**Hand-over note: 400 W servo motor**

The customer makes motion components on its own lines and sells them to builders of packaging and pick-and-place machines. It wants an AC servo motor with a 60 mm flange and plans 100,000 a year. It has its own toolroom, so purpose-made parts are welcome. Each stage of the build must be testable before the next one hides it.

**Drive (existing)**
- 200 V three-phase, 2.7 A continuous, 9.3 A peak.
- Feedback port: 5 V and one serial pair. It expects 20 bits a turn and a rough rotor angle at power-up.
- The drive does overload protection. Axes are horizontal, so no holding brake.

**Output**
- 400 W: 1.27 N m at 3000 rpm, continuous; 4.46 N m peak; 6000 rpm top speed.
- Rotor inertia at most 0.5 kg cm².

**Machine side (fixed)**
- Flange 60 x 60, pilot 50 h7 and 3 high, four M5 screws on a 70 circle, driven from the motor's side.
- Shaft 14 h6, 30 long, with a 5 x 5 x 14 key and an M5 thread in its end.
- Belt pull 245 N, 25 mm ahead of the mounting face; 74 N along the shaft, either way. Bearings to last 15,000 h at 3000 rpm.

**Room and mass**
- At most 110 mm behind the mounting face.
- Motors stand side by side: stay within the 60 mm square, except on one side, where connectors may reach 50 mm from the axis, without cable plugs.
- At most 1.5 kg.

**Surroundings**
- 40 °C air, bolted to a 250 x 250 x 6 aluminium plate. Winding within class B, 130 °C.
- Washed-down machines: IP65 with plugs on, except at the shaft. The shaft may enter a gearbox with splashing oil, which must stay out of the motor.

**Service**
- The rotor must come out for new bearings without unsoldering anything.

---

## What the belt and the drive ask for

Positions are millimetres behind the mounting face. The bearings' centres lie at 8 and 75, so the belt pull acts 33 ahead of the front one.

- Front bearing: 245 × 100 / 67 = 366 N. Rear: 245 × 33 / 67 = 121 N.
- Shaft bending at the end of the 14 mm length: 245 × 27 / 269 mm³ = 25 MPa. Tripled for notches, that is 75, against about 250 that C45 bears in rotating bending.
- The same pull bows the shaft by about 0.004 between the bearings, against an air gap of 0.4.
- The rotor's surface must carry T / (2πr²L) = 16 kPa at the rating and 55 kPa at peak, with r = 17 and L = 45.

The rating is therefore a matter of heat, and stiffness isn't critical.

## Main choices

| Choice | Taken | Alternative | Why it loses |
|---|---|---|---|
| Housing | flange, front seat and barrel in one casting, open at the rear | tube with two end brackets | one more joint to centre and seal, between front bearing and stator |
| Teeth and poles | 12 and 10 | 12 and 8 | cogs 24 times a turn instead of 60; winding factor 0.87 instead of 0.93 |
| Stator | twelve teeth, wound singly | closed ring | wound through 2.3 mm slot mouths, and the needle's path stays empty of copper |
| Stator bore | 34.8 | 38 | inertia about 0.55 kg cm² even with the stack shortened to equal torque; shallower slots |
| Fixed bearing | rear | front | the frame outgrows the shaft by 0.04 over 60 K, which shifts the encoder's gap |
| Encoder | optical disc | one-chip magnetic sensor | typical errors of tenths of a degree, with the rotor's magnets close by |

## Room for four screws beside a 55 mm stator

An M5 head on the 70 circle reaches inward to a radius of 30.75. The body is therefore a barrel of radius 30.5 with four 39 mm flats standing out to the 60 mm square. The relieved corners let a key reach the screws from behind. Beside the 55 mm stator the flats leave 2.0 to 2.4 mm of wall, and 1.7 under the power connector's seat.

The bracket and cover screws sit in the flats' shoulders and take turns round the body.

## Torque from 2.7 A

Each tooth carries 48 turns of 0.56 wire, and four coils in series make a phase. I estimate 0.546 N m/A, so 2.7 A gives 1.5 N m, or 1.4 with hot magnets. At 6000 rpm the back-EMF between lines is √3 × 0.546 × 628 / 3 = 198 V, only just under the supply.

The wire runs at 2.7 / 0.246 = 11 A/mm², so the heat needs a short way out. Epoxy fills the winding, and the frame is shrunk on by 0.07, of which about 0.03 remains at 100 °C. With an estimated 60 W of loss and 0.92 K/W to the air, the frame reaches 95 °C. Another 45 W × 0.3 K/W puts the winding at 109 °C.

## A rotor that stays whole at 6000 rpm

Two rows of ten magnets sit on a laminated core, staggered by 3°, half the 6° cogging period. One lamination serves both rows: its tongue lies half the stagger off a pole, so the second pack is simply turned over.

A magnet of 3.5 g pulls outward with about 21 N. Ten of them load the 0.2 sleeve with 34 N / 4.5 mm² = 8 MPa, against about 200 at which 304 yields. The sleeve is non-magnetic, so it doesn't short the poles.

Core with the shaft inside it 0.20, magnets 0.16, end plates and sleeve 0.06, the shaft's ends, bearings and encoder 0.04 add up to 0.46 kg cm².

## Two bearings, one fixed

The front 6002 is 32 across and passes through the stator's bore, which is what lets the housing be closed at the front. A 6202, 35 across, would not pass.

A wave washer presses on it with 89 N. That outweighs the 74 N pull, so the rotor stays seated against the rear bearing's shoulder. The rear 6001 is clamped by a retainer.

With the preload, the front bearing's equivalent load is 0.56 × 366 + 1.9 × 89 = 374 N. At a rating of 5.6 kN that gives about 18,600 h. The rear one takes 121 N across and 163 N along, and reaches about 20,000 h.

## Reading 20 bits behind a warm motor

The disc has 1024 lines, interpolated by 1024. Three pole tracks give the starting angle. Light is read across gaps from 0.1 to 0.9. I set 0.5, and the pieces' tolerances add up to 0.33 either way, so no shim is needed. A dowel clocks the disc's hub to the shaft. The remaining angle to the back-EMF is measured and stored on the board.

## Connectors that don't tie the rotor down

Both connectors stand on one flat. The power connector sits on the frame, and its blades are soldered straight to the winding's ring-shaped board, then potted. Nothing of the power circuit touches the bracket. Earth has its own strap and screw on bare metal. The five-core encoder lead makes a loop, so that the cover lifts off far enough to unplug it.

## Materials and processes at 100,000 a year

| Pieces | Material | Process | What it asks of the shape |
|---|---|---|---|
| Frame, rear bracket | aluminium A380 | die-cast, turned, drilled, painted | draft of 0.5° and 1.2°; flange corners skimmed as a grip, so that the seats run true to the pilot |
| Encoder cover, 24 tooth insulators | PBT-GF30 V0 | moulded | cored thick places; one slide in the cover |
| Encoder frame | PPS-GF40 | moulded | gate on a flat |
| Stator and rotor laminations | M400-50A, 0.5 thick | stamped, bonded | ribs and grooves that lock the teeth |
| 24 slot liners | PET film | die-cut, hot-folded | three folds |
| Shaft | steel C45 | turned, milled, ground | reliefs at shoulders, centres at both ends |
| Magnet sleeve | stainless steel 304 | tube, cut | plain ends |
| Encoder hub | brass C360 | turned, reamed | bore and disc seat in one chucking |
| Balance plates; retainer | brass C260; steel S355 | stamped | flat |
| Connection and encoder boards | FR4 | etched, drilled | flat |
| Gaskets | rubber NBR | die-cut | webs of about 2 or more |

Cast iron for frame and bracket would add about 0.4 kg and break the mass limit. Bearings, oil seal, O-rings, magnets, dowels, connectors, optics and screws are bought.

## Build and service

1. Wind the teeth, close the ring, solder on its board and test.
2. Heat the frame to 170 °C and drop the stator in along its dowel.
3. Fit the power connector, solder through the open rear, pot under vacuum and test at 1500 V.
4. Build the rotor with its bearings and bracket, guide it in between centres, and screw the bracket down.
5. Press in the oil seal, fit the encoder, store its angle and close the cover.

For new bearings, the key, cover and encoder plug come off, then four screws. Bracket and rotor come out together. The hub's screw is reached through the encoder board, so the encoder comes off whole, with the disc inside. The retainer's screws then free the rear bearing. The encoder's angle is stored again afterwards. The keyway drags through the seal's lip, so a new seal goes in afterwards.

## Check against the brief

- **1.27 N m continuous:** 1.4 hot, estimated, less 15 W / 314 = 0.05 of drag, leaves a margin of about 6%; to be tested.
- **4.46 N m peak:** 4.8 with cold magnets. With hot ones, a stack 42 long would give about 4.2 at 9.3 A and miss by 6%. Stack and magnets are therefore 45 long, which gives 4.2 × 45 / 42 = 4.5 hot. Only 1% is to spare, which the same drag uses up, so it isn't shown. The peak is to be tested on a hot motor; if it falls short, the stack must grow by a millimetre or two. Inertia, length and mass have room for the longer stack; top speed has none, as the back-EMF would pass 200 V.
- **6000 rpm:** open. The back-EMF of 198 V is only 1% under the nominal 200 V, and doesn't fit under a supply that is 10% low, so the drive must weaken the field near top speed. Whether it can is still to be settled, and speed and torque there are to be tested before release; if it can't, the buyer has to choose between 6000 rpm and full peak torque when hot.
- **Winding within 130 °C:** 109 °C estimated; to be tested.
- **Inertia:** about 0.46 of 0.5 kg cm², met.
- **Flange, pilot, shaft, key, thread:** 60 square with 5.5 holes on 70, 49.99 × 3, 13.995 × 30, 5 × 5 × 14 and M5, met.
- **Shaft loads:** 75 of 250 MPa, and 74 N against the washer's 89, met. **Bearing life:** met in fatigue for each bearing by itself, 18,600 and 20,000 h at 90% survival. For the pair together that is only about 10,000 h, short of 15,000. The buyer is to be asked which is meant; for the pair, both bearings need some 13% more load rating. The grease at this heat is to be tested.
- **Length:** 101.5 of 110, met. **Sides:** 60.0 at the flange as drawn, with nothing left for paint and casting tolerance, so flange and flats must be drawn smaller by both. On any other flat the front edge of the label's film would stand out by 0.06, so the label sits on the connectors' flat, ahead of the power connector, where the 60 mm limit doesn't apply. **Connectors:** 41.9 from the axis at most, of 50, met.
- **Mass:** 1.2 of 1.5 kg, met.
- **20 bits and starting angle:** provided; accuracy to be tested.
- **IP65 and oil:** every joint has a seal, with O-rings squeezed by about 23%; to be tested. NBR lasts to about 100 °C, and friction heats the shaft seal's lip above the 95 °C frame, so that seal must become FKM.
- **Rotor out without unsoldering:** met.
- **Tests by stage:** winding tested before and after potting, solder seen through the open rear, reading gap seen through a notch: met.

The weakest spot after top speed and peak torque is the encoder's chamber. I expect about 98 °C there, so its plug and socket are specified to 105 °C; with 7 K to spare, the chamber is to be measured. The motor has no temperature sensor, so it relies on the drive's overload protection.

A frame at 95 °C burns a hand. The mounting instructions therefore call for a guard against touch that lets the cooling air through, and the label's print includes the hot-surface sign.

design.py (build123d, millimetres) builds the pieces and their assembly, and ends with product, the parts list, where each made piece names the folder of its shop programs. Its other words: bodies: what moves as one, the first standing still; joins: how the copies of a body hold; joints: a tree, each at 0 in the pose drawn; cables: drawn only; order: each copy with the way it comes from, and how far; show: about six seconds of the product at work; stands: false if it is held, hung or bolted down; mounted: what a wall, door or bench holds; in_place: wound, tied or threaded where it sits; carries: the load of its use; yearly: how many are made in a year; spec: the ratings, loads, sizes and flows of such a product; drives: what moves each axis; tools: tool points with their payload; tolerances: datums, sizes and fits that matter, by piece. Part 1 of 2:

FILE: design.py
"""400 W AC servo motor, 60 mm flange: twelve wound teeth, ten poles, oil seal, optical serial encoder.

Pieces are drawn with the body along +Z from the mounting face, the label and the receptacles toward +X.
"""
from math import atan2, cos, degrees, hypot, radians, sin, sqrt, tan

from build123d import *


# Mounting face: JEM 60 mm servo flange, pilot 50 h7, four M5 on a 70 circle
size, flange_t, flange_r = 60, 6, 4.5
grip_d = 80.4  # the flange's corners are skimmed true to the pilot, as the grip for boring the seats
pilot_d, pilot_h = 49.99, 3
mount_circle, mount_d = 70, 5.5

# Body: a barrel with four flats standing out of it
flat_w, barrel_r, shoulder_r, root_r = 39, 30.5, 1.8, 1.5
frame_end, bracket_end, body_end = 74, 79, 101.5
seam_z, seam_step = 62, 0.1
frame_draft, bracket_draft, cover_draft = 0.5, 1.2, 0.5
bracket_inset, cover_inset, cover_edge_r = 0.4, 0.75, 1
lobe_x, lobe_y = 16, 26.1  # a screw in each shoulder: bracket and cover screws take turns
notch_r, bracket_notch_z, cover_notch_z = 3.2, 75.8, 94.5
label_l, label_w, label_r, label_t, label_z = 35.5, 21, 2.5, 0.1, 30  # between the flange and the power receptacle's seat
film_margin, film_t = 2.5, 0.05
lead_in = 0.4
m3_clear, m25_clear, m2_clear = 3.4, 2.8, 2.4
pin_d, pin_fit, pin_room = 2, 0.01, 2.1  # ISO 2338 m6 dowels: pressed into one piece, free in the other

# Shaft end: 14 h6, parallel key DIN 6885 A 5 x 5 x 14, M5 in the tip
shaft_d, shaft_out = 13.995, 30
key_w, key_l, key_depth, key_z = 5, 14, 3, -21
key_angle = -45
tip_thread, tip_thread_l, tip_drill_l = 5, 8, 11

# Front end: oil seal DIN 3760 14 x 22 x 4 and sliding bearing 6002. The wave washer's 89 N outweighs the rated axial pull of 74 N.
seal_d, seal_w, seal_z, seal_rib_d = 22, 4, -pilot_h, 19
washer_z, washer_h, washer_t, washer_od, washer_id, waves = 2, 1.5, 0.4, 31.6, 24.8, 3
front_bore, front_od, front_w, front_ring_d = 15, 32, 9, 20.4
front_z = washer_z + washer_h
ball_d = 4.76
boss_d, boss_end, pocket_r, pocket_z, rib_z, rib_w, ribs = 37, 10.6, 26.4, 2.5, 9, 2, 6
relief_w, relief_depth = 0.7, 0.2  # undercut at a shoulder
journal_fit, seat_fit = 0.006, 0.012  # k5 on the shaft, H7 in the housings

# Stator: four coils in series make a phase of 1.54 ohms and 0.546 N m/A, which gives 1.5 N m at 2.7 A (1.4 hot) and 4.8 N m at 9.3 A (4.5 hot).
# At 2.7 A the wire carries 11 A/mm2, and the motor loses 45 W in copper and 15 W in iron, seal and bearings. On a 250 x 250 x 6
# plate at 40 C (0.92 K/W to the air, 0.3 from winding to frame) the frame reaches 95 C and the class B winding 109 C.
teeth, layers, sheet_t = 12, 90, 0.5
stator_d, stator_bore, stack_z = 55, 34.8, 15.5
stack_l = layers * sheet_t
stack_end = stack_z + stack_l
pitch = 360 / teeth
shrink_fit = 0.07  # the frame is heated and shrunk onto the ring of teeth; 0.03 is left with both at 100 C
yoke_u, tooth_w, tip_u, tip_w, tip_slope, slot_r = 24.8, 4.6, 18.3, 6.8, 30, 0.5
lock_at, lock_r, lock_play = 26.6, 0.4, 0.02
peg_u, peg_hole, peg_d, peg_l = 25.5, 1.3, 1.2, 1.5
back_groove, stator_pin_z, stator_pin_l = 0.6, 59, 4  # a dowel in the frame's wall runs in one tooth's groove
liner_t, liner_lap, liner_lip, flap_u, flap_play = 0.2, 1.5, 4.2, 19, 0.03
saddle_h, saddle_r = liner_lap, 0.8
inner_cheek_u, inner_cheek_w, inner_cheek_z, inner_cheek_h = 17.6, 8.2, saddle_h + 0.2, 3.8
outer_cheek_r, outer_cheek_w, outer_cheek_h, wire_slot_w, wire_slot_z = 26.2, 10.4, 5.4, 1, 2.2
coil_u0, coil_u1, coil_gap = 18.5, yoke_u - liner_t, 0.25
wire_d, turns, wire_r, wire_z, wire_proud = 0.56, 48, 25.3, 3, 0.5
ring_od, ring_id, ring_t, wire_hole, pour_r, pour_d = 53.4, 37, 1, 0.8, 23.7, 3
ring_z = stack_end + outer_cheek_h
pad_x, pad_hole = 20.6, 1  # where the receptacle's blades are soldered
resin_cover, mandrel_draft, resin_web = 1.2, 1, 0.7
potting_end = ring_z + ring_t + wire_proud + resin_cover

# Rotor: two magnet rows, half a cogging period apart
poles, stagger = 10, 3
core_d, core_bore, core_fit, core_rib_w, core_rib_h = 27.4, 16, 0.06, 0.8, 0.5
tongue_w, tongue_r, tongue_play = 3, 7, 0.05  # the groove in the shaft that clocks the core
magnet_t, magnet_edge, magnet_arc, bond = 3, 1.5, 32, 0.05
plate_t, plate_d, balance_circle, balance_d = 2, 33.4, 24, 2.5
sleeve_d, sleeve_t = 34, 0.2
collar_d, neck_d = 18, 15.5

# Rear end: locating bearing 6001, clamped by a retainer
rear_bore, rear_od, rear_w, rear_ring_d, rear_z = 12, 28, 8, 17.1, 71
hub_od, web_z, web_end, web_bore, abutment_d, abutment_relief = 33, 77.5, 81, 17, 24, 0.5
retainer_t, retainer_r, retainer_angle, retainer_ear, boss_r = 2, 17.5, 45, 3.5, 3.2
ring_proud = 0.15  # the outer ring stands out of its seat, so that the retainer grips the narrowest bearing too
hub_face = rear_z + ring_proud
spigot_d, spigot_id, spigot_l, spigot_play = 55.4, 49.4, 5, 0.04  # a plain land of 2.1 ahead of the O-ring centres the bracket
cover_bore, lip_l, lip_play = 52.5, 4.5, 0.2
cord, groove_w, groove_depth = 1.5, 2, 1.15
ramp_h, ramp_l = 0.45, 0.9  # the lead-in that squeezes an O-ring
frame_ring_id, frame_groove_z, cover_ring_id, cover_groove_z = 53, 71.5, 50, 80.3
frame_thread_l, frame_drill_l = 7, 8.5
dowel_at, dowel_l, dowel_depth = (12.7, 27.2), 8, 5  # lets the bracket on in one way only

# Encoder
stub_d, stub_end, stub_thread_l, stub_drill_l = 7.99, 84.8, 6.5, 8
hub_d, hub_bore, hub_floor, hub_pilot_d, hub_end = 16, 8.02, 85.2, 10, 87.8
hub_pin_z, hub_pin_l, stub_slot_r = 82.5, 5, 2.8  # a dowel in the hub runs in a slot of the stub
hub_pin_hole = 1.99  # 2 N6: tight on every m6 dowel, so that the turning hub can't throw it out
rear_end = rear_z + rear_w
disc_d, disc_z, disc_t, track_r, track_w, track_pitch, slits = 30, 86.4, 1, 12.5, 0.5, 0.6, 120
optic_gap = 0.5  # collimated light is read from 0.1 to 0.9, and the pieces' tolerances add up to 0.33 either way
mask_t, mask_w, receiver_t, receiver_w, optic_angle = 0.5, 4.6, 0.9, 5, 195
lamp_d, lamp_h, lamp_lead_d, lamp_lead_r, lamp_pitch = 4.7, 3.5, 0.45, 19, 2.54
board_d, board_t, board_hole = 46, 1.2, 8
board_z = disc_z + disc_t + optic_gap + mask_t + receiver_t
cup_wall, cup_floor, cup_bore, register_d, sight_w, sight_h = 1.8, 1.5, 17.4, 46.2, 8, 3.5
gate_flat = 0.5  # a flat on the encoder frame keeps the gate's vestige clear of the bracket's register
locator_r, locator_angles, locator_d, locator_l = 20.4, (90, 315), 1.95, 1.5  # pegs of the encoder frame, in holes of 2 H7
locator_depth, locator_drill_l = 1.8, 2.1  # blind in the bracket, which keeps the encoder's chamber shut off from the motor
encoder_r, encoder_angle, encoder_boss_z = 19.5, 15, 75
socket_x, socket_w, socket_l, socket_h, pin_pitch = -9, 9.5, 4.1, 4.2, 1.25  # JST GH, five poles
plug_w, plug_l, plug_h, plug_depth = 7.5, 5.5, 3, 3
cover_wall, cover_boss_x, cover_boss_r, core_out_depth = 2.2, 20.3, 2.4, 12

# Receptacles, on the flat that faces away
gasket_web, gasket_t, gasket_room, gasket_play = 3, 1, 0.8, 0.4
power_window, signal_window = (16, 3.4, 1.6), (9, 5, 2)  # width, length and corner radius
blade_w, blade_t, blade_pitch = 1.2, 0.4, 6.2
power_z = ring_z + ring_t + blade_t / 2
power_seat, seat_start, power_front, power_back = 29.2, 54, 54.5, 73.5
power_w, power_base, shroud_w, power_h = 32, 3, 18, 6.5
power_screw_y, power_screw_z, power_thread_l, power_drill_l = 13.5, 64, 3.6, 4.2  # blind, so that no hole passes the gasket by
spout_play, spout_r = 0.3, 27
earth_y, earth_z, earth_thread_l, earth_drill_l = -16, 58, 4.65, 5.4
strap_t, strap_w, eye_d, lock_washer_d, lock_washer_t = 0.6, 2.4, 6, 7, 0.5
signal_z, signal_seat, signal_screw_y, signal_w, signal_l, signal_base = 93.5, 28.9, 10, 25.6, 13, 3
signal_h, signal_block_l = 13, 8
pilot_hole_d, pilot_hole_l = 1.85, 7.2
signal_wire_d, loop_x, loop_y, loop_r, loop_bend = 0.8, 8, 8, 8, 5  # the encoder lead's loop lets the cover lift off


def polar(r, angle):
    return r * cos(radians(angle)), r * sin(radians(angle))


def around(x, y, count):
    """A point and its copies, evenly spaced about the axis."""
    return [polar(hypot(x, y), degrees(atan2(y, x)) + 360 * k / count) for k in range(count)]


mount_holes = around(*polar(mount_circle / 2, 45), 4)
bracket_screws = around(-lobe_x, lobe_y, 4)
cover_screws = around(lobe_x, lobe_y, 4)
retainer_screws = around(*polar(retainer_r, retainer_angle), 3)
encoder_screws = around(*polar(encoder_r, encoder_angle), 3)
locators = [polar(locator_r, angle) for angle in locator_angles]
phase_pads = {phase: (pad_x, k * blade_pitch) for k, phase in enumerate("WUV", -1)}
pour_holes = around(*polar(pour_r, 1.5 * pitch), teeth // 2)[:-1]
# Across and along the power receptacle's seat, from the middle of its window
power_screws = [(s * power_screw_y, power_screw_z - power_z) for s in (-1, 1)]
earth_screw, stator_pin = (earth_y, earth_z - power_z), (0, stator_pin_z - power_z)
wire_u, wire_v = polar(wire_r, pitch / 4)
coil_ends = around(wire_u, wire_v, 2 * teeth)
lamp_leads = [polar(hypot(lamp_lead_r, lamp_pitch / 2), optic_angle + s * degrees(atan2(lamp_pitch / 2, lamp_lead_r))) for s in (-1, 1)]
CMIN = (Align.CENTER, Align.CENTER, Align.MIN)
CMAX = (Align.CENTER, Align.CENTER, Align.MAX)


def level(z):
    return Plane.XY.offset(z)


def side(x, z):
    """A plane on the receptacles' flat: its x runs across the motor, its y along it, its z outward."""
    return Plane((x, 0, z), x_dir=(0, 1, 0), z_dir=(1, 0, 0))


def turned(*profile):
    """A body of revolution about Z from (radius, z) corners; a third number rounds that corner."""
    with BuildPart() as body:
        with BuildSketch(Plane.XZ) as section:
            with BuildLine():
                Polyline(*[corner[:2] for corner in profile], close=True)
            make_face()
            for r, z, radius in (corner for corner in profile if len(corner) == 3):
                fillet(section.vertices().sort_by_distance((r, z, 0))[0], radius)
        revolve(axis=Axis.Z)
    return body.part


def tube(outside, bore, z, length):
    with BuildPart() as body:
        with BuildSketch(level(z)):
            Circle(outside / 2)
            Circle(bore / 2, mode=Mode.SUBTRACT)
        extrude(amount=length)
    return body.part


def body_section(inset):
    """The barrel and its four flats, inset from the flange's 60 mm."""
    across, flat = size - 2 * inset, flat_w - 2 * inset
    with BuildSketch() as section:
        Circle(barrel_r - inset)
        Rectangle(across, across, mode=Mode.INTERSECT)
        Rectangle(across, flat)
        Rectangle(flat, across)
        fillet([v for v in section.vertices() if abs(hypot(v.X, v.Y) - barrel_r + inset) < 0.001], root_r + inset)
        fillet([v for v in section.vertices() if abs(hypot(v.X, v.Y) - hypot(across, flat) / 2) < 0.001], shoulder_r - inset / 2)
    return section.sketch


def notches(hand, z, depth, draft):
    """Room for a screw's head in every other shoulder, open to the flat, to the corner and to the rear."""
    reach = 12
    with BuildPart() as cuts:
        with BuildSketch(level(z)):
            with PolarLocations(0, 4):
                with Locations((hand * (lobe_x - notch_r + reach / 2), lobe_y - notch_r + reach / 2)):
                    RectangleRounded(reach, reach, notch_r)
        extrude(amount=depth, taper=-draft)
    return cuts.part


def drafted_body(inset, start, end, draft):
    """A length of the body's section, narrowing toward the rear."""
    with BuildPart() as body:
        for z in (start, end):
            with BuildSketch(level(z)):
                add(body_section(inset + (z - start) * tan(radians(draft))))
        loft(ruled=True)
    return body.part


def frame_body(stock=0):
    with BuildPart() as body:
        for z in (-stock, flange_t):
            inset = (z + stock) * tan(radians(frame_draft))
            with BuildSketch(level(z)):
                RectangleRounded(size - 2 * inset, size - 2 * inset, flange_r)
        loft(ruled=True)
        add(drafted_body(0, -stock, seam_z, frame_draft))
        add(drafted_body(seam_z * tan(radians(frame_draft)) + seam_step, seam_z, frame_end + stock, frame_draft))
    return body.part


def frame_pockets():
    """The cast hollow round the front bearing's boss, with its ribs."""
    lean = tan(radians(3))
    inner, outer = boss_d / 2 + (boss_end - rib_z) * lean, pocket_r
    with BuildPart() as hollow:
        with BuildSketch(level(rib_z)) as between:
            Circle(outer)
            Circle(inner, mode=Mode.SUBTRACT)
            with PolarLocations((inner + outer) / 2, ribs):
                Rectangle(outer - inner + 2, rib_w, mode=Mode.SUBTRACT)
            fillet(between.vertices(), 2)
        extrude(amount=pocket_z - rib_z, taper=3)
        fillet(hollow.edges().group_by(Axis.Z)[0], 1)
        add(turned((inner, rib_z), (outer, rib_z), (outer + (stack_z - rib_z) * lean, stack_z), (inner - (stack_z - rib_z) * lean, stack_z)))
    return hollow.part


frame_bore = [
    (seal_d / 2 + lead_in, -pilot_h), (seal_d / 2, lead_in - pilot_h), (seal_d / 2, seal_z + seal_w), (seal_rib_d / 2, seal_z + seal_w),
    (seal_rib_d / 2, washer_z), ((front_od + seat_fit) / 2, washer_z), ((front_od + seat_fit) / 2, boss_end - lead_in),
    (front_od / 2 + lead_in, boss_end), (pocket_r - 1, boss_end), (pocket_r - 1, stack_z),
    (stator_d / 2 + relief_depth, stack_z), (stator_d / 2 + relief_depth, stack_z + 0.4),
    (stator_d / 2, stack_z + 1), (stator_d / 2, potting_end), (spigot_d / 2, potting_end + 0.5),
    (spigot_d / 2, frame_end - ramp_l), (spigot_d / 2 + ramp_h, frame_end)]


def make_frame():
    with BuildPart() as frame:
        add(frame_body())
        add(tube(2 * size, grip_d, 0, flange_t), mode=Mode.SUBTRACT)
        add(turned((0, 0), (pilot_d / 2, 0), (pilot_d / 2, lead_in - pilot_h), (pilot_d / 2 - lead_in, -pilot_h), (0, -pilot_h)))
        add(frame_pockets(), mode=Mode.SUBTRACT)
        add(turned((0, -pilot_h), *frame_bore, (0, frame_end)), mode=Mode.SUBTRACT)
        with Locations(*mount_holes):
            Cylinder(mount_d / 2, flange_t, align=CMIN, mode=Mode.SUBTRACT)
        with Locations(*[(x, y, frame_end) for x, y in bracket_screws]):
            Cylinder(3 / 2, frame_thread_l, align=CMAX, mode=Mode.SUBTRACT)
            Cylinder(2.5 / 2, frame_drill_l, align=CMAX, mode=Mode.SUBTRACT)
        with Locations((*dowel_at, frame_end)):
            Cylinder(pin_d / 2, dowel_depth, align=CMAX, mode=Mode.SUBTRACT)
            Cylinder(pin_d / 2 - 0.1, dowel_depth + 0.6, align=CMAX, mode=Mode.SUBTRACT)
        # The power receptacle's bare seat, with its window, the stator's dowel and three blind threads
        with BuildSketch(side(power_seat, seat_start)):
            Rectangle(size, frame_end - seat_start + 1, align=(Align.CENTER, Align.MIN))
        extrude(amount=2, mode=Mode.SUBTRACT)
        with BuildSketch(side(power_seat, power_z)):
            RectangleRounded(*power_window)
            with Locations(stator_pin):
                Circle(pin_d / 2)
        extrude(amount=-4, mode=Mode.SUBTRACT)
        for places, d, core, tapped, drilled in ((power_screws, 2, 1.6, power_thread_l, power_drill_l), ([earth_screw], 3, 2.5, earth_thread_l, earth_drill_l)):
            with Locations(side(power_seat, power_z)), Locations(*places):
                Cylinder(d / 2, tapped, align=CMAX, mode=Mode.SUBTRACT)
                Cylinder(core / 2, drilled, align=CMAX, mode=Mode.SUBTRACT)
    return frame.part


def bracket_body(stock=0):
    with BuildPart() as body:
        add(drafted_body(bracket_inset, frame_end - stock, bracket_end + stock, bracket_draft))
        add(notches(-1, bracket_notch_z, bracket_end - bracket_notch_z + 1, 2), mode=Mode.SUBTRACT)
    return body.part


def bracket_pocket():
    """The cast hollow between bearing hub and spigot, less the bosses for retainer and encoder screws."""
    mouth, lean = frame_end - spigot_l - 1, tan(radians(3))
    with BuildPart() as hollow:
        add(turned((hub_od / 2 - (rear_z - mouth) * lean, mouth), (spigot_id / 2 + lean, mouth),
                   (spigot_id / 2 - (web_z - mouth - 1) * lean, web_z), (hub_od / 2 + (web_z - rear_z) * lean, web_z)))
        fillet(hollow.edges().group_by(Axis.Z)[-1], 1)
        for places, top, r in ((retainer_screws, rear_z - 0.5, boss_r), (encoder_screws, encoder_boss_z, boss_r + 0.4)):
            with Locations(*[(x, y, top) for x, y in places]):
                Cone(r, r + (web_z + 1 - top) * lean, web_z + 1 - top, align=CMIN, mode=Mode.SUBTRACT)
    return hollow.part


def spigot(r, root_z, tip_z, groove_z, bore_r):
    """A pilot with a lead-in and an O-ring groove, from its root to its tip: (radius, z)."""
    way = 1 if tip_z > root_z else -1
    near, far = (groove_z, groove_z + groove_w)[::way]
    floor = bore_r - groove_depth
    return [(r, root_z), (r, near), (floor, near), (floor, far), (r, far), (r, tip_z - way * lead_in), (r - lead_in, tip_z)]


front_spigot = spigot((spigot_d - spigot_play) / 2, frame_end, frame_end - spigot_l, frame_groove_z, spigot_d / 2)
rear_spigot = spigot((cover_bore - lip_play) / 2, bracket_end, bracket_end + lip_l, cover_groove_z, cover_bore / 2)
bracket_bore = [
    (rear_od / 2 + lead_in, hub_face), ((rear_od + seat_fit) / 2, hub_face + lead_in), ((rear_od + seat_fit) / 2, rear_end), (abutment_d / 2, rear_end),
    (abutment_d / 2, rear_end + abutment_relief), (web_bore / 2, rear_end + abutment_relief), (web_bore / 2, web_end)]


def make_rear_bracket():
    tip, lip = frame_end - spigot_l, bracket_end + lip_l
    with BuildPart() as bracket:
        add(bracket_body())
        add(turned(*front_spigot, (hub_od / 2 + 6, tip), (hub_od / 2 + 6, hub_face), (0, hub_face), (0, frame_end)))
        add(turned(*rear_spigot, (register_d / 2 + lead_in, lip), (register_d / 2, lip - lead_in), (register_d / 2, web_end), (0, web_end), (0, bracket_end)))
        add(bracket_pocket(), mode=Mode.SUBTRACT)
        add(turned((0, hub_face), *bracket_bore, (0, web_end)), mode=Mode.SUBTRACT)
        for places, d in ((bracket_screws, m3_clear), (retainer_screws, m2_clear), (cover_screws, 3), (encoder_screws, 2.5), ([dowel_at], pin_room)):
            with Locations(*[(x, y, web_end) for x, y in places]):
                Cylinder(d / 2, web_end - rear_z, align=CMAX, mode=Mode.SUBTRACT)
        with Locations(*[(x, y, web_end) for x, y in locators]):
            Cylinder(pin_d / 2, locator_depth, align=CMAX, mode=Mode.SUBTRACT)
            Cylinder(pin_d / 2 - 0.1, locator_drill_l, align=CMAX, mode=Mode.SUBTRACT)
    return bracket.part


def cover_room():
    """The encoder's chamber, less the thickened wall behind each notch and the receptacle's two bosses."""
    roof = body_end - cover_wall
    with BuildPart() as room:
        add(turned((0, bracket_end), (cover_bore / 2 + ramp_h, bracket_end), (cover_bore / 2 + 0.02, bracket_end + ramp_l),
                   (cover_bore / 2 + 0.02 - (roof - bracket_end - ramp_l) * tan(radians(cover_draft + 0.1)), roof), (0, roof)))
        fillet(room.edges().filter_by(GeomType.CIRCLE).group_by(Axis.Z)[-1], 1)
        with Locations(*[(x, y, cover_notch_z - cover_wall) for x, y in cover_screws]):
            Cone(notch_r + 1.9, notch_r + 2.1, body_end - cover_notch_z + cover_wall, align=CMIN, mode=Mode.SUBTRACT)
        with BuildSketch(level(signal_z - cover_boss_r)):
            with Locations(*[(cover_boss_x + 4, s * signal_screw_y) for s in (-1, 1)]):
                RectangleRounded(8, 2 * cover_boss_r, 0.8)
        extrude(amount=body_end - signal_z + cover_boss_r, taper=-1, mode=Mode.SUBTRACT)
    return room.part


def cover_side_cuts():
    """Seat, window and pilot holes of the encoder receptacle, formed by one slide."""
    with BuildPart() as cuts:
        with BuildSketch(side(signal_seat, signal_z)):
            RectangleRounded(signal_w + 0.6, signal_l + 0.6, 1.8)
        extrude(amount=2)
        with BuildSketch(side(signal_seat, signal_z)):
            RectangleRounded(*signal_window)
        extrude(amount=-3.8, taper=1)
        with BuildSketch(side(signal_seat, signal_z)):
            with Locations((-signal_screw_y, 0), (signal_screw_y, 0)):
                Circle(pilot_hole_d / 2)
        extrude(amount=-pilot_hole_l, taper=0.5)
    return cuts.part


def cover_pins():
    """Screw holes in four shoulders, and blind holes that core out the thick places."""
    with BuildPart() as pins:
        with Locations(*[(x, y, bracket_end) for x, y in cover_screws]):
            Cone(m3_clear / 2 + 0.05, m3_clear / 2 - 0.1, cover_notch_z - bracket_end, align=CMIN)
        with Locations(*[(x, y, bracket_end) for x, y in around(0.6 - lobe_x, lobe_y - 0.5, 4)]):
            Cone(1.9, 1.7, body_end - cover_wall - bracket_end, align=CMIN)
        with Locations(*[(x, y, bracket_end) for s in (-1, 1) for x, y in around(s * (lobe_x - 5), lobe_y + 0.3, 4)]):
            Cone(1.25, 1.1, core_out_depth, align=CMIN)
    return pins.part


def make_encoder_cover():
    with BuildPart() as cover:
        add(drafted_body(cover_inset, bracket_end, body_end, cover_draft))
        fillet(cover.edges().group_by(Axis.Z)[-1], cover_edge_r)
        add(notches(1, cover_notch_z, body_end - cover_notch_z + 1, 1), mode=Mode.SUBTRACT)
        add([cover_room(), cover_pins(), cover_side_cuts()], mode=Mode.SUBTRACT)
    return cover.part


def make_label():
    with BuildPart() as label:
        with BuildSketch():
            RectangleRounded(label_l, label_w, label_r)
        extrude(amount=label_t)
    return label.part


def make_label_film():
    """A clear, self-adhesive film over the label."""
    with BuildPart() as film:
        with BuildSketch():
            RectangleRounded(label_l + 2 * film_margin, label_w + 2 * film_margin, label_r)
        extrude(amount=film_t)
    return film.part


def tooth_outline():
    """One T-shaped segment along +X, with a rib on one yoke edge and a groove in the other."""
    back, bore, half = (stator_d + shrink_fit) / 2, stator_bore / 2, tooth_w / 2
    tip_back = tip_u - (tip_w / 2 - half) * tan(radians(tip_slope))
    flank = [polar(back, pitch / 2), (yoke_u, yoke_u * tan(radians(pitch / 2))), (yoke_u, half), (tip_u, half), (tip_back, tip_w / 2), (sqrt(bore**2 - tip_w**2 / 4), tip_w / 2)]
    other = [(u, -v) for u, v in flank]
    with BuildSketch() as tooth:
        with BuildLine():
            Polyline(*flank)
            ThreePointArc(flank[-1], (bore, 0), other[-1])
            Polyline(*other)
            ThreePointArc(other[0], (back, 0), flank[0])
        make_face()
        fillet([v for v in tooth.vertices() if abs(abs(v.Y) - half) < 0.001], slot_r)
        with Locations(polar(lock_at, pitch / 2)):
            Circle(lock_r)
        with Locations(polar(lock_at, -pitch / 2)):
            Circle(lock_r + lock_play, mode=Mode.SUBTRACT)
    return tooth.sketch


def make_stator_lamination():
    with BuildPart() as lamination:
        with BuildSketch():
            add(tooth_outline())
            with Locations((peg_u, 0)):
                Circle(peg_hole / 2, mode=Mode.SUBTRACT)
            with Locations((stator_d / 2, 0)):
                RectangleRounded(2 * back_groove, pin_room, sheet_t / 2, mode=Mode.SUBTRACT)
        extrude(amount=sheet_t)
    return lamination.part


def flap_v(u, inset=0):
    """The liner's flap lies along the plane between two teeth."""
    return u * tan(radians(pitch / 2)) - (flap_play + inset) / cos(radians(pitch / 2))


def make_slot_liner():
    """Film folded round one side of a coil: from under the tooth's tip along tooth and yoke, and back as a flap between the phases.

    It stands past both ends of the stack and laps the insulators, so that no way from wire to iron is shorter than 1.7.
    """
    half, slope = tooth_w / 2, radians(tip_slope)
    lip = (tip_u - (liner_lip - half) * tan(slope), liner_lip)
    inner_u = flap_u + liner_t * sin(radians(pitch / 2))
    iron = [(flap_u, flap_v(flap_u)), (yoke_u, flap_v(yoke_u)), (yoke_u, half), (tip_u, half), lip]
    coil = [(inner_u, flap_v(inner_u, liner_t)), (coil_u1, flap_v(coil_u1, liner_t)), (coil_u1, half + liner_t),
            (tip_u + liner_t * tan(radians(45) - slope / 2), half + liner_t), (lip[0] + liner_t * cos(slope), lip[1] + liner_t * sin(slope))]
    with BuildPart() as liner:
        with BuildSketch():
            with BuildLine():
                FilletPolyline(*iron, radius=slot_r)
                FilletPolyline(*coil, radius=slot_r - liner_t)
                Line(iron[0], coil[0])
                Line(iron[-1], coil[-1])
            make_face()
        extrude(amount=stack_l / 2 + liner_lap, both=True)
    return liner.part


def make_tooth_insulator():
    """Sits on the stack's end at z = 0: a saddle for the coil between two cheeks, and a peg into the stack. The liners' ends flank the saddle."""
    start = (Align.MIN, Align.CENTER, Align.MIN)
    with BuildPart() as insulator:
        with Locations((coil_u0, 0)):
            Box(yoke_u - coil_u0 + 0.5, tooth_w, saddle_h, align=start)
        fillet(insulator.edges().filter_by(Axis.X).group_by(Axis.Z)[-1], saddle_r)
        with Locations((inner_cheek_u, 0)):
            Box(coil_u0 - inner_cheek_u, tooth_w, inner_cheek_z, align=start)
        for z, draft in ((inner_cheek_z, 0), (inner_cheek_h, 0.03)):
            with BuildSketch(level(z)):
                with Locations(((inner_cheek_u + coil_u0) / 2, 0)):
                    RectangleRounded(coil_u0 - inner_cheek_u - 2 * draft, inner_cheek_w - 2 * draft, 0.3)
        loft(ruled=True)
        for z, draft in ((0, 0), (outer_cheek_h, 0.05)):
            with BuildSketch(level(z)) as cheek:
                Circle(outer_cheek_r - draft)
                with Locations((yoke_u + draft, 0)):
                    Rectangle(5, outer_cheek_w - 2 * draft, align=(Align.MIN, Align.CENTER), mode=Mode.INTERSECT)
                fillet(cheek.vertices(), 0.3)
        loft(ruled=True)
        with BuildSketch(level(wire_slot_z)):
            with Locations((wire_u, -wire_v), (wire_u, wire_v)):
                Rectangle(4, wire_slot_w)
        extrude(amount=outer_cheek_h, taper=-2, mode=Mode.SUBTRACT)
        with Locations((peg_u, 0)):
            Cone(peg_d / 2 - 0.1, peg_d / 2, peg_l, align=CMAX)
    return insulator.part


def make_coil():
    """Seven close-wound layers; the first lays the liners' ends round the saddles' edges. Both wire ends rise through the connection board."""
    window = (tooth_w + 2 * liner_t, stack_l + 2 * saddle_h)
    with BuildPart() as coil:
        for u in (coil_u0, coil_u1):
            build = u * tan(radians(pitch / 2)) - coil_gap - window[0] / 2
            with BuildSketch(Plane.YZ.offset(u)):
                RectangleRounded(window[0] + 2 * build, window[1] + 2 * build, saddle_r + build)
        loft(ruled=True)
        with BuildSketch(Plane.YZ):
            Rectangle(*window)
        extrude(amount=stator_d, mode=Mode.SUBTRACT)
        chamfer(coil.faces().sort_by(Axis.X)[-1].edges(), 0.25)
        for v in (-wire_v, wire_v):
            out, top = stack_l / 2 + wire_z, stack_l / 2 + outer_cheek_h + ring_t + wire_proud
            with BuildLine():
                FilletPolyline((coil_u1 - 0.5, v, out), (wire_u, v, out), (wire_u, v, top), radius=wire_d)
            with BuildSketch(Plane((coil_u1 - 0.5, v, out), z_dir=(1, 0, 0))):
                Circle(wire_d / 2)
            sweep()
    return coil.part


def make_connection_board():
    """Its five large holes let the resin down into the slots."""
    with BuildPart() as board:
        with BuildSketch():
            Circle(ring_od / 2)
            for places, d in (([(0, 0)], ring_id), (coil_ends, wire_hole), (phase_pads.values(), pad_hole), (pour_holes, pour_d)):
                with Locations(*places):
                    Circle(d / 2, mode=Mode.SUBTRACT)
        extrude(amount=ring_t)
    return board.part


tooth_places = [Rot(0, 0, k * pitch) * Pos(0, 0, stack_z + stack_l / 2) for k in range(teeth)]
insulator_places = [tooth * turn * Pos(0, 0, stack_l / 2) for tooth in tooth_places for turn in (Rot(180, 0, 0), Rot())]
liner_places = [tooth * turn for tooth in tooth_places for turn in (Rot(), Rot(180, 0, 0))]


def make_potting():
    """Resin cast into the frame under vacuum: it fills the front hollow, the coil ends and the slots, and buries the board with all its joints.

    Its bore widens from front to rear, flush with the teeth, so that the mandrel draws out. Between the frame's ribs it keys the stator."""
    bore, lean, seat = stator_bore / 2, tan(radians(mandrel_draft)), side(power_seat, power_z).location
    with BuildPart() as potting:
        add(turned((bore - (stack_z - boss_end) * lean, boss_end), (pocket_r - 1, boss_end), (pocket_r - 1, stack_end), (stator_d / 2, stack_end),
                   (stator_d / 2, potting_end), (bore + (potting_end - stack_end) * lean, potting_end), (bore, stack_end), (bore, stack_z)))
        add(frame_pockets())
        for apothem, lap in ((stator_d / 2, 0), (yoke_u + 0.1, liner_lap + 0.1)):
            with BuildSketch(level(stack_z - lap)):
                RegularPolygon(apothem, teeth, major_radius=False, rotation=pitch / 2)
                with PolarLocations(bore, teeth, start_angle=pitch / 2):
                    Rectangle(2 * (flap_u - bore), resin_web, mode=Mode.SUBTRACT)
            extrude(amount=stack_l + 2 * lap, mode=Mode.SUBTRACT)
        with BuildSketch(level(ring_z)):
            Circle(ring_od / 2)
            Circle(ring_id / 2, mode=Mode.SUBTRACT)
            with Locations(*pour_holes):
                Circle(pour_d / 2, mode=Mode.SUBTRACT)
        extrude(amount=ring_t, mode=Mode.SUBTRACT)
        insulator, coil, blade = make_tooth_insulator(), make_coil(), make_power_contact()
        add([place * insulator for place in insulator_places], mode=Mode.SUBTRACT)
        add([place * coil for place in tooth_places], mode=Mode.SUBTRACT)
        add([seat * power_spout(), *[seat * Pos(y, 0) * blade for _, y in phase_pads.values()]], mode=Mode.SUBTRACT)
    return potting.solids().sort_by(SortBy.VOLUME)[-1]


core_z, core_end = stack_z - plate_t, stack_end + plate_t
shaft_steps = [  # (diameter, from z, to z)
    (shaft_d, -shaft_out, washer_z), (front_bore + journal_fit, washer_z, front_z + front_w), (collar_d, front_z + front_w, core_z),
    (core_bore + core_fit, core_z, core_end + 0.5), (neck_d, core_end + 0.5, rear_z), (rear_bore + journal_fit, rear_z, rear_end - 0.3), (stub_d, rear_end - 0.3, stub_end)]


shaft_reliefs = [(front_bore, front_z + front_w - relief_w), (core_bore, core_z), (rear_bore, rear_z)]  # (diameter, from z)
ground_d = (shaft_d, front_bore + journal_fit, rear_bore + journal_fit, stub_d)


def shaft_profile(stock=0):
    """(radius, z) from tip to stub: each step has a lead-in on the end that faces away from the collar."""
    corners = []
    for d, a, b in shaft_steps:
        r, c = (d / 2 + stock, lead_in + stock) if d in ground_d else (d / 2, 0.25)
        corners += [(r - c, a), (r, a + c)] if a < core_z else [(r, a)]
        corners += [(r, b - c), (r - c, b)] if b > core_z else [(r, b)]
    return corners


shaft_slots = [  # (width, radius of the floor, z of both ends' centres): for the key, the core's tongue and the hub's dowel
    (key_w, shaft_d / 2 - key_depth, key_z - (key_l - key_w) / 2, key_z + (key_l - key_w) / 2),
    (tongue_w, tongue_r, stack_z, rear_z + 1), (pin_room, stub_slot_r, hub_pin_z - 0.3, stub_end + 1)]


def make_shaft():
    """The core's seat has a straight knurl; seal track, journals and stub are ground. Its three slots lie in one line."""
    with BuildPart() as shaft:
        add(turned((0, -shaft_out), *shaft_profile(), (0, stub_end)))
        add([tube(d + 1, d - 2 * relief_depth, z, relief_w) for d, z in shaft_reliefs], mode=Mode.SUBTRACT)
        with Locations((0, 0, -shaft_out)):
            Cylinder(tip_thread / 2, tip_thread_l, align=CMIN, mode=Mode.SUBTRACT)
            Cylinder(4.2 / 2, tip_drill_l, align=CMIN, mode=Mode.SUBTRACT)
            Cone(tip_thread / 2 + 0.4, 0, tip_thread / 2 + 0.4, align=CMIN, mode=Mode.SUBTRACT)
        with Locations((0, 0, stub_end)):
            Cylinder(3 / 2, stub_thread_l, align=CMAX, mode=Mode.SUBTRACT)
            Cylinder(2.5 / 2, stub_drill_l, align=CMAX, mode=Mode.SUBTRACT)
            Cone(0, 3 / 2 + 0.4, 3 / 2 + 0.4, align=CMAX, mode=Mode.SUBTRACT)
        for width, floor, a, b in shaft_slots:
            with BuildSketch(side(floor, (a + b) / 2)):
                SlotCenterToCenter(b - a, width, rotation=90)
            extrude(amount=key_depth, mode=Mode.SUBTRACT)
    return shaft.part


def make_key():
    with BuildPart() as key:
        with BuildSketch():
            SlotOverall(key_l - 0.1, key_w + 0.01, rotation=90)
        extrude(amount=key_w)
        chamfer(key.edges().filter_by(Plane.XY), 0.25)
    return key.part


def make_rotor_lamination():
    """The tongue in its bore lies half the stagger off a pole, so that a pack that is turned over makes the second row."""
    with BuildPart() as lamination:
        with BuildSketch():
            Circle(core_d / 2)
            with PolarLocations(core_d / 2, poles, start_angle=180 / poles + stagger / 2):
                Rectangle(2 * core_rib_h, core_rib_w)  # these space the magnets
            Circle(core_bore / 2, mode=Mode.SUBTRACT)
            with Locations((tongue_r + 0.15, 0)):
                RectangleRounded(2, tongue_w - tongue_play, sheet_t / 2, align=(Align.MIN, Align.CENTER))
        extrude(amount=sheet_t)
    return lamination.part


def make_magnet():
    """A crowned tile, one row long."""
    r, half = core_d / 2 + bond, magnet_arc / 2
    with BuildPart() as magnet:
        with BuildSketch(level(bond)):
            with BuildLine():
                ThreePointArc(polar(r, -half), (r, 0), polar(r, half))
                Line(polar(r, half), polar(r + magnet_edge, half))
                ThreePointArc(polar(r + magnet_edge, half), (r + magnet_t, 0), polar(r + magnet_edge, -half))
                Line(polar(r + magnet_edge, -half), polar(r, -half))
            make_face()
        extrude(amount=stack_l / 2 - 2 * bond)
    return magnet.part


def make_balance_plate():
    """Closes the rotor core at each end; its holes take balancing putty."""
    with BuildPart() as plate:
        with BuildSketch():
            Circle(plate_d / 2)
            Circle(core_bore / 2, mode=Mode.SUBTRACT)
            with PolarLocations(balance_circle / 2, poles):
                Circle(balance_d / 2, mode=Mode.SUBTRACT)
        extrude(amount=plate_t)
    return plate.part


def make_magnet_sleeve():
    return tube(sleeve_d, sleeve_d - 2 * sleeve_t, 0, core_end - core_z)


def make_inner_ring(bore, outside, width, ring_d):
    with BuildPart() as ring:
        add(tube(ring_d, bore, 0, width))
        chamfer(ring.edges().filter_by(GeomType.CIRCLE).sort_by(SortBy.RADIUS)[:2], 0.3)
        with Locations((0, 0, width / 2)):
            Torus((bore + outside) / 4, ball_d / 2 + 0.02, mode=Mode.SUBTRACT)
    return ring.part


def make_outer_ring(bore, outside, width, ring_d):
    with BuildPart() as ring:
        add(tube(outside, bore + outside - ring_d, 0, width))
        chamfer(ring.edges().filter_by(GeomType.CIRCLE).sort_by(SortBy.RADIUS)[-2:], 0.3)
        add([tube(outside - 2, ring_d + 0.6, z, 0.8) for z in (0.2, width - 1)])
        with Locations((0, 0, width / 2)):
            Torus((bore + outside) / 4, ball_d / 2)
    return ring.part


def make_wave_washer():
    """3.3 high when free; its crests press on the frame and on the outer ring."""
    rise, steps = (washer_h + 0.2 - washer_t) / 2, 12 * waves
    with BuildPart() as washer:
        rims = [Edge.make_spline([Vector(*polar(d / 2, 360 * k / steps), rise - 0.1 + rise * cos(radians(360 * waves * k / steps))) for k in range(steps)], periodic=True)
                for d in (washer_id, washer_od)]
        add(Solid.extrude(Face.make_surface_from_curves(*rims), (0, 0, washer_t)))
    return washer.part


def make_oil_seal():
    """A steel case in rubber, open toward the machine's oil, with a sprung lip."""
    r, lip = seal_d / 2 + 0.1, shaft_d / 2 - 0.1
    with BuildPart() as seal:
        add(turned((r, 0), (r, seal_w - 0.4), (r - 0.4, seal_w), (lip + 0.7, seal_w), (lip + 0.7, 2.4), (lip, 1.2), (lip + 0.6, 0.5),
                   (lip + 1.4, 0.5), (lip + 1.5, seal_w - 1), (r - 1, seal_w - 1), (r - 1, 0)))
        with Locations((0, 0, 1.3)):
            Torus(lip + 1.7, 0.5)
    return seal.part


def make_o_ring(bore):
    with BuildPart() as ring:
        Torus((bore + cord) / 2, cord / 2)
    return ring.part


def make_bearing_retainer():
    with BuildPart() as retainer:
        with BuildSketch() as plate:
            Circle(hub_od / 2)
            with Locations(*retainer_screws):
                Circle(retainer_ear)
            fillet([v for v in plate.vertices() if abs(hypot(v.X, v.Y) - hub_od / 2) < 0.001 and abs(v.Y) > 0.001], 2)
            Circle(abutment_d / 2, mode=Mode.SUBTRACT)
            with Locations(*retainer_screws):
                Circle(2 / 2, mode=Mode.SUBTRACT)
        extrude(amount=retainer_t)
    return retainer.part


def make_dowel(length):
    """ISO 2338."""
    with BuildPart() as dowel:
        Cylinder((pin_d + pin_fit) / 2, length, align=CMIN)
        chamfer(dowel.edges().filter_by(GeomType.CIRCLE), 0.2)
    return dowel.part


hub_outside = [(hub_d / 2 - 0.3, rear_end), (hub_d / 2, rear_end + 0.3), (hub_d / 2, disc_z), (hub_pilot_d / 2, disc_z), (hub_pilot_d / 2, hub_end - 0.3), (hub_pilot_d / 2 - 0.3, hub_end)]
hub_inside = [(m3_clear / 2, hub_end), (m3_clear / 2, hub_floor), (hub_bore / 2, hub_floor), (hub_bore / 2, rear_end + lead_in), (hub_bore / 2 + lead_in, rear_end)]


def make_encoder_hub():
    """Its screw draws it against the rear bearing's inner ring, which clamps both to the shaft; its dowel clocks it to the magnets."""
    with BuildPart() as hub:
        add(turned(*hub_outside, *hub_inside))
        with Locations(side(0, hub_pin_z)):
            Cylinder(hub_pin_hole / 2, hub_d, align=CMIN, mode=Mode.SUBTRACT)
    return hub.part


def make_code_disc():
    with BuildPart() as disc:
        add(tube(disc_d, hub_pilot_d + 0.1, 0, disc_t))
        chamfer(disc.edges().filter_by(GeomType.CIRCLE), 0.15)
        with BuildSketch(level(disc_t)):
            with PolarLocations(track_r + 2 * track_pitch, slits):
                Rectangle(1.2, 0.34)
            with Locations((track_r, 0)):
                Rectangle(track_w, 0.34)
            for phase in range(3):
                for k in range(poles // 2):
                    SlotArc(CenterArc((0, 0), track_r - (phase + 1) * track_pitch, 720 * (k + phase / 3) / poles, 360 / poles, mode=Mode.PRIVATE), track_w)
        extrude(amount=-0.05, mode=Mode.SUBTRACT)
    return disc.part


def make_encoder_frame():
    """A cup that carries the lamp below the disc and the board above it, with a notch through which the optical gap is seen.

    Two pegs below it and two above, in line, locate it on the bracket and the board on it.
    """
    height, lamp = board_z - web_end, polar(track_r, optic_angle)
    with BuildPart() as cup:
        with BuildSketch():
            Circle(board_d / 2)
            with Locations((gate_flat, 0)):
                Rectangle(board_d, 2 * board_d, mode=Mode.INTERSECT)
        extrude(amount=height, taper=0.5)
        with Locations((0, 0, cup_floor)):
            Cone(board_d / 2 - cup_wall - 0.1, board_d / 2 - cup_wall, height - cup_floor, align=CMIN, mode=Mode.SUBTRACT)
        for places, r in ((encoder_screws, boss_r - 0.2), (locators, locator_d / 2 + 0.8)):
            with Locations(*[(x, y, cup_floor) for x, y in places]):
                Cone(r + 0.1, r, height - cup_floor, align=CMIN)
        with BuildSketch(Plane(polar(track_r, optic_angle) + (height - sight_h / 2,), x_dir=polar(1, optic_angle + 90) + (0,), z_dir=polar(1, optic_angle) + (0,))):
            Trapezoid(sight_w, sight_h, 85, rotation=180)
        extrude(amount=board_d / 2, mode=Mode.SUBTRACT)
        with BuildSketch(level(cup_floor)):
            with Locations(lamp):
                Circle(lamp_d / 2 + 1.3)
                Circle(lamp_d / 2 + 0.06, mode=Mode.SUBTRACT)
                Rectangle(5, lamp_pitch + 1, rotation=optic_angle, align=(Align.MIN, Align.CENTER), mode=Mode.SUBTRACT)
        extrude(amount=2.5)
        with BuildSketch():
            Circle(cup_bore / 2)
            with Locations(*retainer_screws):
                Circle(2.4)
        extrude(amount=cup_floor, mode=Mode.SUBTRACT)
        with Locations(*encoder_screws):
            Cone(m25_clear / 2 - 0.05, m25_clear / 2 + 0.05, height, align=CMIN, mode=Mode.SUBTRACT)
        with Locations(*[(x, y, z) for x, y in locators for z in (0, height)]):
            Cylinder(locator_d / 2, 2 * locator_l)
        ends = cup.edges().group_by(Axis.Z)
        chamfer(ends[0] + ends[-1], 0.3)
    return cup.part


def make_lamp():
    """A collimated infrared lamp; its two formed leads pass outside the disc and through the board."""
    reach, top = lamp_lead_r - track_r, board_z + board_t + 0.6 - web_end - cup_floor
    with BuildPart() as lamp:
        Cylinder(lamp_d / 2, lamp_h, align=CMIN)
        fillet(lamp.edges().group_by(Axis.Z)[-1], 1.2)
        for v in (-lamp_pitch / 2, lamp_pitch / 2):
            with BuildLine():
                FilletPolyline((0, v, 0.6), (reach, v, 0.6), (reach, v, top), radius=1)
            with BuildSketch(Plane((0, v, 0.6), z_dir=(1, 0, 0))):
                Circle(lamp_lead_d / 2)
            sweep()
    return lamp.part


def make_chip(width, height):
    with BuildPart() as chip:
        Box(width, width, height, align=CMIN)
    return chip.part


def make_encoder_board():
    with BuildPart() as board:
        with BuildSketch():
            Circle(board_d / 2)
            for places, d in (([(0, 0)], board_hole), (encoder_screws, m25_clear), (locators, pin_d), (lamp_leads, wire_hole)):
                with Locations(*places):
                    Circle(d / 2, mode=Mode.SUBTRACT)
        extrude(amount=board_t)
    return board.part


def make_board_socket():
    """Its mouth is at x = 0 and faces +X; a groove keys the plug."""
    with BuildPart() as socket:
        Box(socket_l, socket_w, socket_h, align=(Align.MAX, Align.CENTER, Align.MIN))
        with BuildSketch(side(0, socket_h / 2)):
            Rectangle(plug_w + 0.06, plug_h + 0.06)
            with Locations((plug_w / 2, 0.8)):
                Rectangle(1.3, 0.9)
        extrude(amount=-plug_depth, mode=Mode.SUBTRACT)
    return socket.part


def make_board_plug():
    with BuildPart() as plug:
        with BuildSketch(side(-plug_depth, socket_h / 2)):
            Rectangle(plug_w + 0.08, plug_h + 0.08)
            with Locations((plug_w / 2, 0.8)):
                Rectangle(1.1, 0.7)
        extrude(amount=plug_l)
        with BuildSketch(side(plug_l - plug_depth, socket_h / 2)):
            with GridLocations(pin_pitch, 0, 5, 1):
                Circle(signal_wire_d / 2 + 0.05)
        extrude(amount=-2, mode=Mode.SUBTRACT)
    return plug.part


def gasket_face(window, margin=0, dowel=None):
    """A web round a window and, where a dowel's hole passes the wall too."""
    (width, length, radius), web = window, gasket_web + margin
    with BuildSketch() as face:
        RectangleRounded(width + 2 * web, length + 2 * web, radius + web)
        if dowel:
            SlotCenterPoint((0, dowel[1] / 2), dowel, 2 * web)
            fillet([v for v in face.vertices() if abs(abs(v.X) - web) < 0.001 and abs(v.Y + length / 2 + web) < 0.001], 1.5)
    return face.sketch


def make_receptacle_gasket():
    with BuildPart() as gasket:
        with BuildSketch():
            add(gasket_face(signal_window))
            RectangleRounded(*signal_window, mode=Mode.SUBTRACT)
        extrude(amount=gasket_t)
    return gasket.part


def make_power_gasket():
    with BuildPart() as gasket:
        with BuildSketch():
            add(gasket_face(power_window, dowel=stator_pin))
            RectangleRounded(*power_window, mode=Mode.SUBTRACT)
            with Locations(stator_pin):
                Circle(pin_room / 2, mode=Mode.SUBTRACT)
        extrude(amount=gasket_t)
    return gasket.part


def make_power_contact():
    """One phase of the power receptacle: a blade that stands in the shroud at one end and lies on the connection board at the other."""
    with BuildPart() as blade:
        with BuildSketch(level(power_h - 0.5)):
            Rectangle(blade_w, blade_t)
        extrude(amount=pad_x - pad_hole - power_seat - power_h + 0.5)
    return blade.part


def make_earth_terminal():
    """The power receptacle's earth contact: the longest blade, on a strap whose eye lies on the frame's bare seat."""
    with BuildPart() as terminal:
        with BuildSketch():
            with Locations(earth_screw):
                Circle(eye_d / 2)
                Rectangle(-blade_pitch - earth_y, strap_w, align=(Align.MIN, Align.CENTER))
                Circle(3.2 / 2, mode=Mode.SUBTRACT)
        extrude(amount=strap_t)
        with Locations((-blade_pitch, earth_screw[1])):
            Box(strap_t, strap_w, power_h - 0.1, align=CMIN)
    return terminal.part


def power_spout():
    """Lines the frame's window and reaches into the resin, so that the blades are nowhere bare."""
    width, length, radius = power_window
    with BuildPart() as spout:
        with BuildSketch(level(gasket_room)):
            RectangleRounded(width - 2 * spout_play, length - 2 * spout_play, radius - spout_play)
        extrude(amount=-5)
        with Locations((0, 0, -power_seat)):
            Cylinder(spout_r, 2 * length, rotation=(90, 0, 0), mode=Mode.SUBTRACT)
    return spout.part


def make_power_receptacle():
    """U, V, W and earth in a shroud that takes its plug in one way only, with two M2 inserts for the plug's screws. The stator's dowel locates it."""
    length, middle, pocket = power_back - power_front, (power_back + power_front) / 2 - power_z, 3.6
    with BuildPart() as receptacle:
        with BuildSketch():
            with Locations((0, middle)):
                RectangleRounded(power_w, length, 2)
            with Locations((earth_y - 2, earth_screw[1] - 2)):
                RectangleRounded(lock_washer_d + 4.6, lock_washer_d + 4.6, lock_washer_d / 2, mode=Mode.SUBTRACT)
        extrude(amount=power_base)
        with BuildSketch(level(power_base)):
            with Locations((0, earth_screw[1] / 2)):
                RectangleRounded(shroud_w, pocket + 2 - earth_screw[1], 1.5)
        extrude(amount=power_h - power_base)
        extrude(gasket_face(power_window, 2 * gasket_play, stator_pin), amount=gasket_room, dir=(0, 0, 1), mode=Mode.SUBTRACT)
        add(power_spout())
        with BuildSketch(level(power_h)):
            RectangleRounded(shroud_w - 2, pocket, 1)
            with Locations((-blade_pitch, earth_screw[1])):
                RectangleRounded(pocket, pocket, 1)
            with Locations(*[(s * blade_pitch, earth_screw[1] / 2) for s in (-1, 1)]):
                Circle(2 / 2)
        extrude(amount=power_base - power_h, mode=Mode.SUBTRACT)
        with BuildSketch():
            with Locations(stator_pin):
                SlotCenterToCenter(2 * spout_play, pin_room, rotation=90)
        extrude(amount=2.2, mode=Mode.SUBTRACT)
        with Locations(*power_screws):
            Cylinder(m2_clear / 2, power_base, align=CMIN, mode=Mode.SUBTRACT)
        add([make_earth_terminal(), *[Pos(y, 0) * make_power_contact() for _, y in phase_pads.values()]], mode=Mode.SUBTRACT)
    return receptacle.part


def make_encoder_receptacle():
    """5 V, 0 V, the data pair and the shield in a keyed shroud, with two M2 inserts for the plug's screws."""
    front, back = -signal_l / 2, signal_block_l / 2
    with BuildPart() as receptacle:
        with BuildSketch(Plane.YZ):
            Polygon((front, 0), (-front, 0), (-front, signal_base), (back + 0.6, signal_base + 1), (back, signal_h), (-back, signal_h),
                    (-back, signal_h / 2), (front, signal_base), align=None)
        extrude(amount=signal_w / 2, both=True)
        with BuildSketch():
            RectangleRounded(signal_w, signal_l, 1.5)
        extrude(amount=signal_h, mode=Mode.INTERSECT)
        extrude(gasket_face(signal_window, gasket_play), amount=gasket_room, dir=(0, 0, 1), mode=Mode.SUBTRACT)
        with BuildSketch(level(signal_h)):
            RectangleRounded(8.4, 5, 0.8)
            with GridLocations(1.5, 0, 5, 1):
                Circle(0.3, mode=Mode.SUBTRACT)
            with Locations((2, 2.5)):
                Rectangle(1.2, 1.4)
            with Locations((-5.9, 0), (5.9, 0)):
                Circle(2 / 2)
        extrude(amount=-6, mode=Mode.SUBTRACT)
        with Locations(*[(s * signal_screw_y, 0, signal_h) for s in (-1, 1)]):
            CounterBoreHole(m2_clear / 2, 4.6 / 2, signal_h - signal_base)
    return receptacle.part


def make_cap_screw(length):
    """ISO 4762 M3."""
    with BuildPart() as screw:
        Cylinder(5.5 / 2, 3, align=CMIN)
        Cylinder(3 / 2, length, align=CMAX)
        chamfer([screw.edges().sort_by(Axis.Z)[k] for k in (0, -1)], 0.3)
        with BuildSketch(level(3)):
            RegularPolygon(2.5 / 2, 6, major_radius=False)
        extrude(amount=-1.65, mode=Mode.SUBTRACT)
    return screw.part


def make_pan_screw(d, length, point=None):
    """ISO 7045, or with a point a tapping screw."""
    head_d, head_h = {2: (4, 1.6), 2.2: (4.2, 1.8), 2.5: (5, 2.1), 3: (5.6, 2.4)}[d]
    tip_l, tip_r = (point, 0.2) if point else (0.12 * d, 0.38 * d)
    with BuildPart() as screw:
        add(turned((0, -length), (tip_r, -length), (d / 2, tip_l - length), (d / 2, 0), (head_d / 2, 0), (head_d / 2, head_h), (0, head_h)))
        fillet(screw.edges().filter_by(GeomType.CIRCLE).sort_by(Axis.Z)[-1], 0.55 * head_h)
        with BuildSketch(level(head_h)):
            Rectangle(0.52 * head_d, 0.13 * head_d)
            Rectangle(0.13 * head_d, 0.52 * head_d)
        extrude(amount=-0.6 * head_h, mode=Mode.SUBTRACT)
    return screw.part

motor = Plane((0, 0, size / 2), x_dir=(0, 1, 0), z_dir=(1, 0, 0)).location
rotor = motor * Rot(0, 0, key_angle)
optic = motor * Rot(0, 0, optic_angle) * Pos(track_r, 0)
power = motor * side(power_seat, power_z).location
signal = motor * side(signal_seat, signal_z).location
earth = power * Pos(*earth_screw, strap_t)
on_flat = motor * side(size / 2 - label_z * tan(radians(frame_draft)), label_z).location * Rot(-frame_draft, 0, 0) * Rot(0, 0, -90)
rows = [rotor * Pos(0, 0, stack_z), rotor * Pos(0, 0, stack_end) * Rot(180, 0, 0)]

if __name__ == "__main__":
    stator_lamination, rotor_lamination = make_stator_lamination(), make_rotor_lamination()
    insulator, liner, coil = make_tooth_insulator(), make_slot_liner(), make_coil()
    magnet, plate, contact = make_magnet(), make_balance_plate(), make_power_contact()
    bracket_screw, cover_screw, retainer_screw = make_cap_screw(8), make_pan_screw(3, 20), make_pan_screw(2, 12)
    encoder_screw, power_screw, signal_screw = make_pan_screw(2.5, 16), make_pan_screw(2, 6), make_pan_screw(2.2, 9.5, point=1.75)
    assembly = Compound(children=[
        motor * make_frame(),  # Frame-1
        motor * make_rear_bracket(),  # Rear bracket-1
        motor * make_encoder_cover(),  # Encoder cover-1
        on_flat * make_label(),  # Label-1
        on_flat * Pos(0, 0, label_t) * make_label_film(),  # Label film-1
        motor * side(stator_d / 2 - back_groove + 0.1, stator_pin_z).location * make_dowel(stator_pin_l),  # Stator dowel-1
        motor * Pos(*dowel_at, frame_end - dowel_depth) * make_dowel(dowel_l),  # Bracket dowel-1
        *[motor * tooth * Pos(0, 0, i * sheet_t - stack_l / 2) * stator_lamination for tooth in tooth_places for i in range(layers)],  # Stator lamination
        *[motor * place * liner for place in liner_places],  # Slot liner
        *[motor * place * insulator for place in insulator_places],  # Tooth insulator
        *[motor * place * coil for place in tooth_places],  # Coil
        motor * Pos(0, 0, ring_z) * make_connection_board(),  # Connection board-1
        motor * make_potting(),  # Potting-1
        rotor * make_shaft(),  # Shaft-1
        rotor * side(shaft_d / 2 - key_depth, key_z).location * make_key(),  # Key-1
        *[row * Pos(0, 0, i * sheet_t) * rotor_lamination for row in rows for i in range(layers // 2)],  # Rotor lamination
        *[row * Rot(0, 0, 360 * k / poles + stagger / 2) * magnet for row in rows for k in range(poles)],  # Magnet
        *[rotor * Pos(0, 0, z) * plate for z in (core_z, stack_end)],  # Balance plate
        rotor * Pos(0, 0, core_z) * make_magnet_sleeve(),  # Magnet sleeve-1
        rotor * Pos(0, 0, front_z) * make_inner_ring(front_bore, front_od, front_w, front_ring_d),  # Front bearing inner ring-1
        motor * Pos(0, 0, front_z) * make_outer_ring(front_bore, front_od, front_w, front_ring_d),  # Front bearing outer ring-1
        rotor * Pos(0, 0, rear_z) * make_inner_ring(rear_bore, rear_od, rear_w, rear_ring_d),  # Rear bearing inner ring-1
        motor * Pos(0, 0, rear_z) * make_outer_ring(rear_bore, rear_od, rear_w, rear_ring_d),  # Rear bearing outer ring-1
        motor * Pos(0, 0, washer_z) * make_wave_washer(),  # Wave washer-1
        motor * Pos(0, 0, seal_z) * make_oil_seal(),  # Oil seal-1
        motor * Pos(0, 0, rear_z - retainer_t) * make_bearing_retainer(),  # Bearing retainer-1
        *[motor * Pos(x, y, web_end) * retainer_screw for x, y in retainer_screws],  # Retainer screw
        motor * Pos(0, 0, frame_groove_z + groove_w / 2) * make_o_ring(frame_ring_id),  # Frame O-ring-1
        motor * Pos(0, 0, cover_groove_z + groove_w / 2) * make_o_ring(cover_ring_id),  # Cover O-ring-1
        *[motor * Pos(x, y, bracket_notch_z) * bracket_screw for x, y in bracket_screws],  # Bracket screw
        rotor * make_encoder_hub(),  # Encoder hub-1
        rotor * side(hub_d / 2 - hub_pin_l, hub_pin_z).location * make_dowel(hub_pin_l),  # Hub dowel-1
        rotor * Pos(0, 0, hub_end) * make_pan_screw(3, 8),  # Hub screw-1
        rotor * Pos(0, 0, disc_z) * make_code_disc(),  # Code disc-1
        motor * Pos(0, 0, web_end) * make_encoder_frame(),  # Encoder frame-1
        optic * Pos(0, 0, web_end + cup_floor) * make_lamp(),  # Encoder lamp-1
        optic * Pos(0, 0, board_z - receiver_t - mask_t) * make_chip(mask_w, mask_t),  # Slit mask-1
        optic * Pos(0, 0, board_z - receiver_t) * make_chip(receiver_w, receiver_t),  # Light receiver-1
        motor * Pos(0, 0, board_z) * make_encoder_board(),  # Encoder board-1
        *[motor * Pos(x, y, board_z + board_t) * encoder_screw for x, y in encoder_screws],  # Encoder screw
        motor * Pos(socket_x, 0, board_z + board_t) * make_board_socket(),  # Board socket-1
        motor * Pos(socket_x, 0, board_z + board_t) * make_board_plug(),  # Board plug-1
        *[motor * Pos(x, y, cover_notch_z) * cover_screw for x, y in cover_screws],  # Cover screw
        power * make_power_gasket(),  # Power gasket-1
        power * make_power_receptacle(),  # Power receptacle-1
        *[power * Pos(y, 0) * contact for _, y in phase_pads.values()],  # Power contact
        power * make_earth_terminal(),  # Earth terminal-1
        earth * tube(lock_washer_d, 3.2, 0, lock_washer_t),  # Earth lock washer-1
        earth * Pos(0, 0, lock_washer_t) * make_pan_screw(3, 5),  # Earth screw-1
        *[power * Pos(*at, power_base) * power_screw for at in power_screws],  # Power receptacle screw
        signal * make_receptacle_gasket(),  # Receptacle gasket-1
        signal * make_encoder_receptacle(),  # Encoder receptacle-1
        *[signal * Pos(s * signal_screw_y, 0, signal_base) * signal_screw for s in (-1, 1)],  # Encoder receptacle screw
    ])


def copies(name, count):
    return [f"{name}-{k + 1}" for k in range(count)]


def spot(x, y, z):
    """A point of the motor, in the product's frame."""
    return [z, x, y + size / 2]


def way(x, y, z):
    return [z, x, y]


def one_by_one(names, start, travel):
    return [{"put": [name], "from": start, "travel": travel} for name in names]


def lead(d, finish, *points):
    return {"d": d, "finish": finish, "through": [["frame", spot(*at), way(*heading)] for at, heading in points]}


REAR, FRONT, FAR = [1, 0, 0], [-1, 0, 0], [0, 1, 0]
sheets = copies("Stator lamination", teeth * layers)
stacks = [sheets[k * layers:(k + 1) * layers] for k in range(teeth)]
liners, insulators, coils = copies("Slot liner", 2 * teeth), copies("Tooth insulator", 2 * teeth), copies("Coil", teeth)
core, magnets, contacts = copies("Rotor lamination", layers), copies("Magnet", 2 * poles), copies("Power contact", 3)
packs = [core[:layers // 2], core[layers // 2:][::-1]]
magnet_angles = [key_angle + hand * (360 * k / poles + stagger / 2) for hand in (1, -1) for k in range(poles)]
power_socket = "4-pole power connector socket 250 V 10 A IP65 with solder blades (U, V, W) and earth strap"


def tooth_steps(k):
    flanks = [way(*polar(1, k * pitch + turn), 0) for turn in (90, -90)]
    return {"group": f"tooth {k + 1}", "steps": [
        *one_by_one(stacks[k], REAR, 5),
        *[{"put": [liner], "from": flank, "travel": 8} for liner, flank in zip(liners[2 * k:], flanks)],
        {"put": [insulators[2 * k]], "from": FRONT, "travel": 8},
        {"put": [insulators[2 * k + 1]], "from": REAR, "travel": 8},
        {"put": [coils[k]], "in_place": "wound"}]}  # the winder holds the liners in place and their flaps open
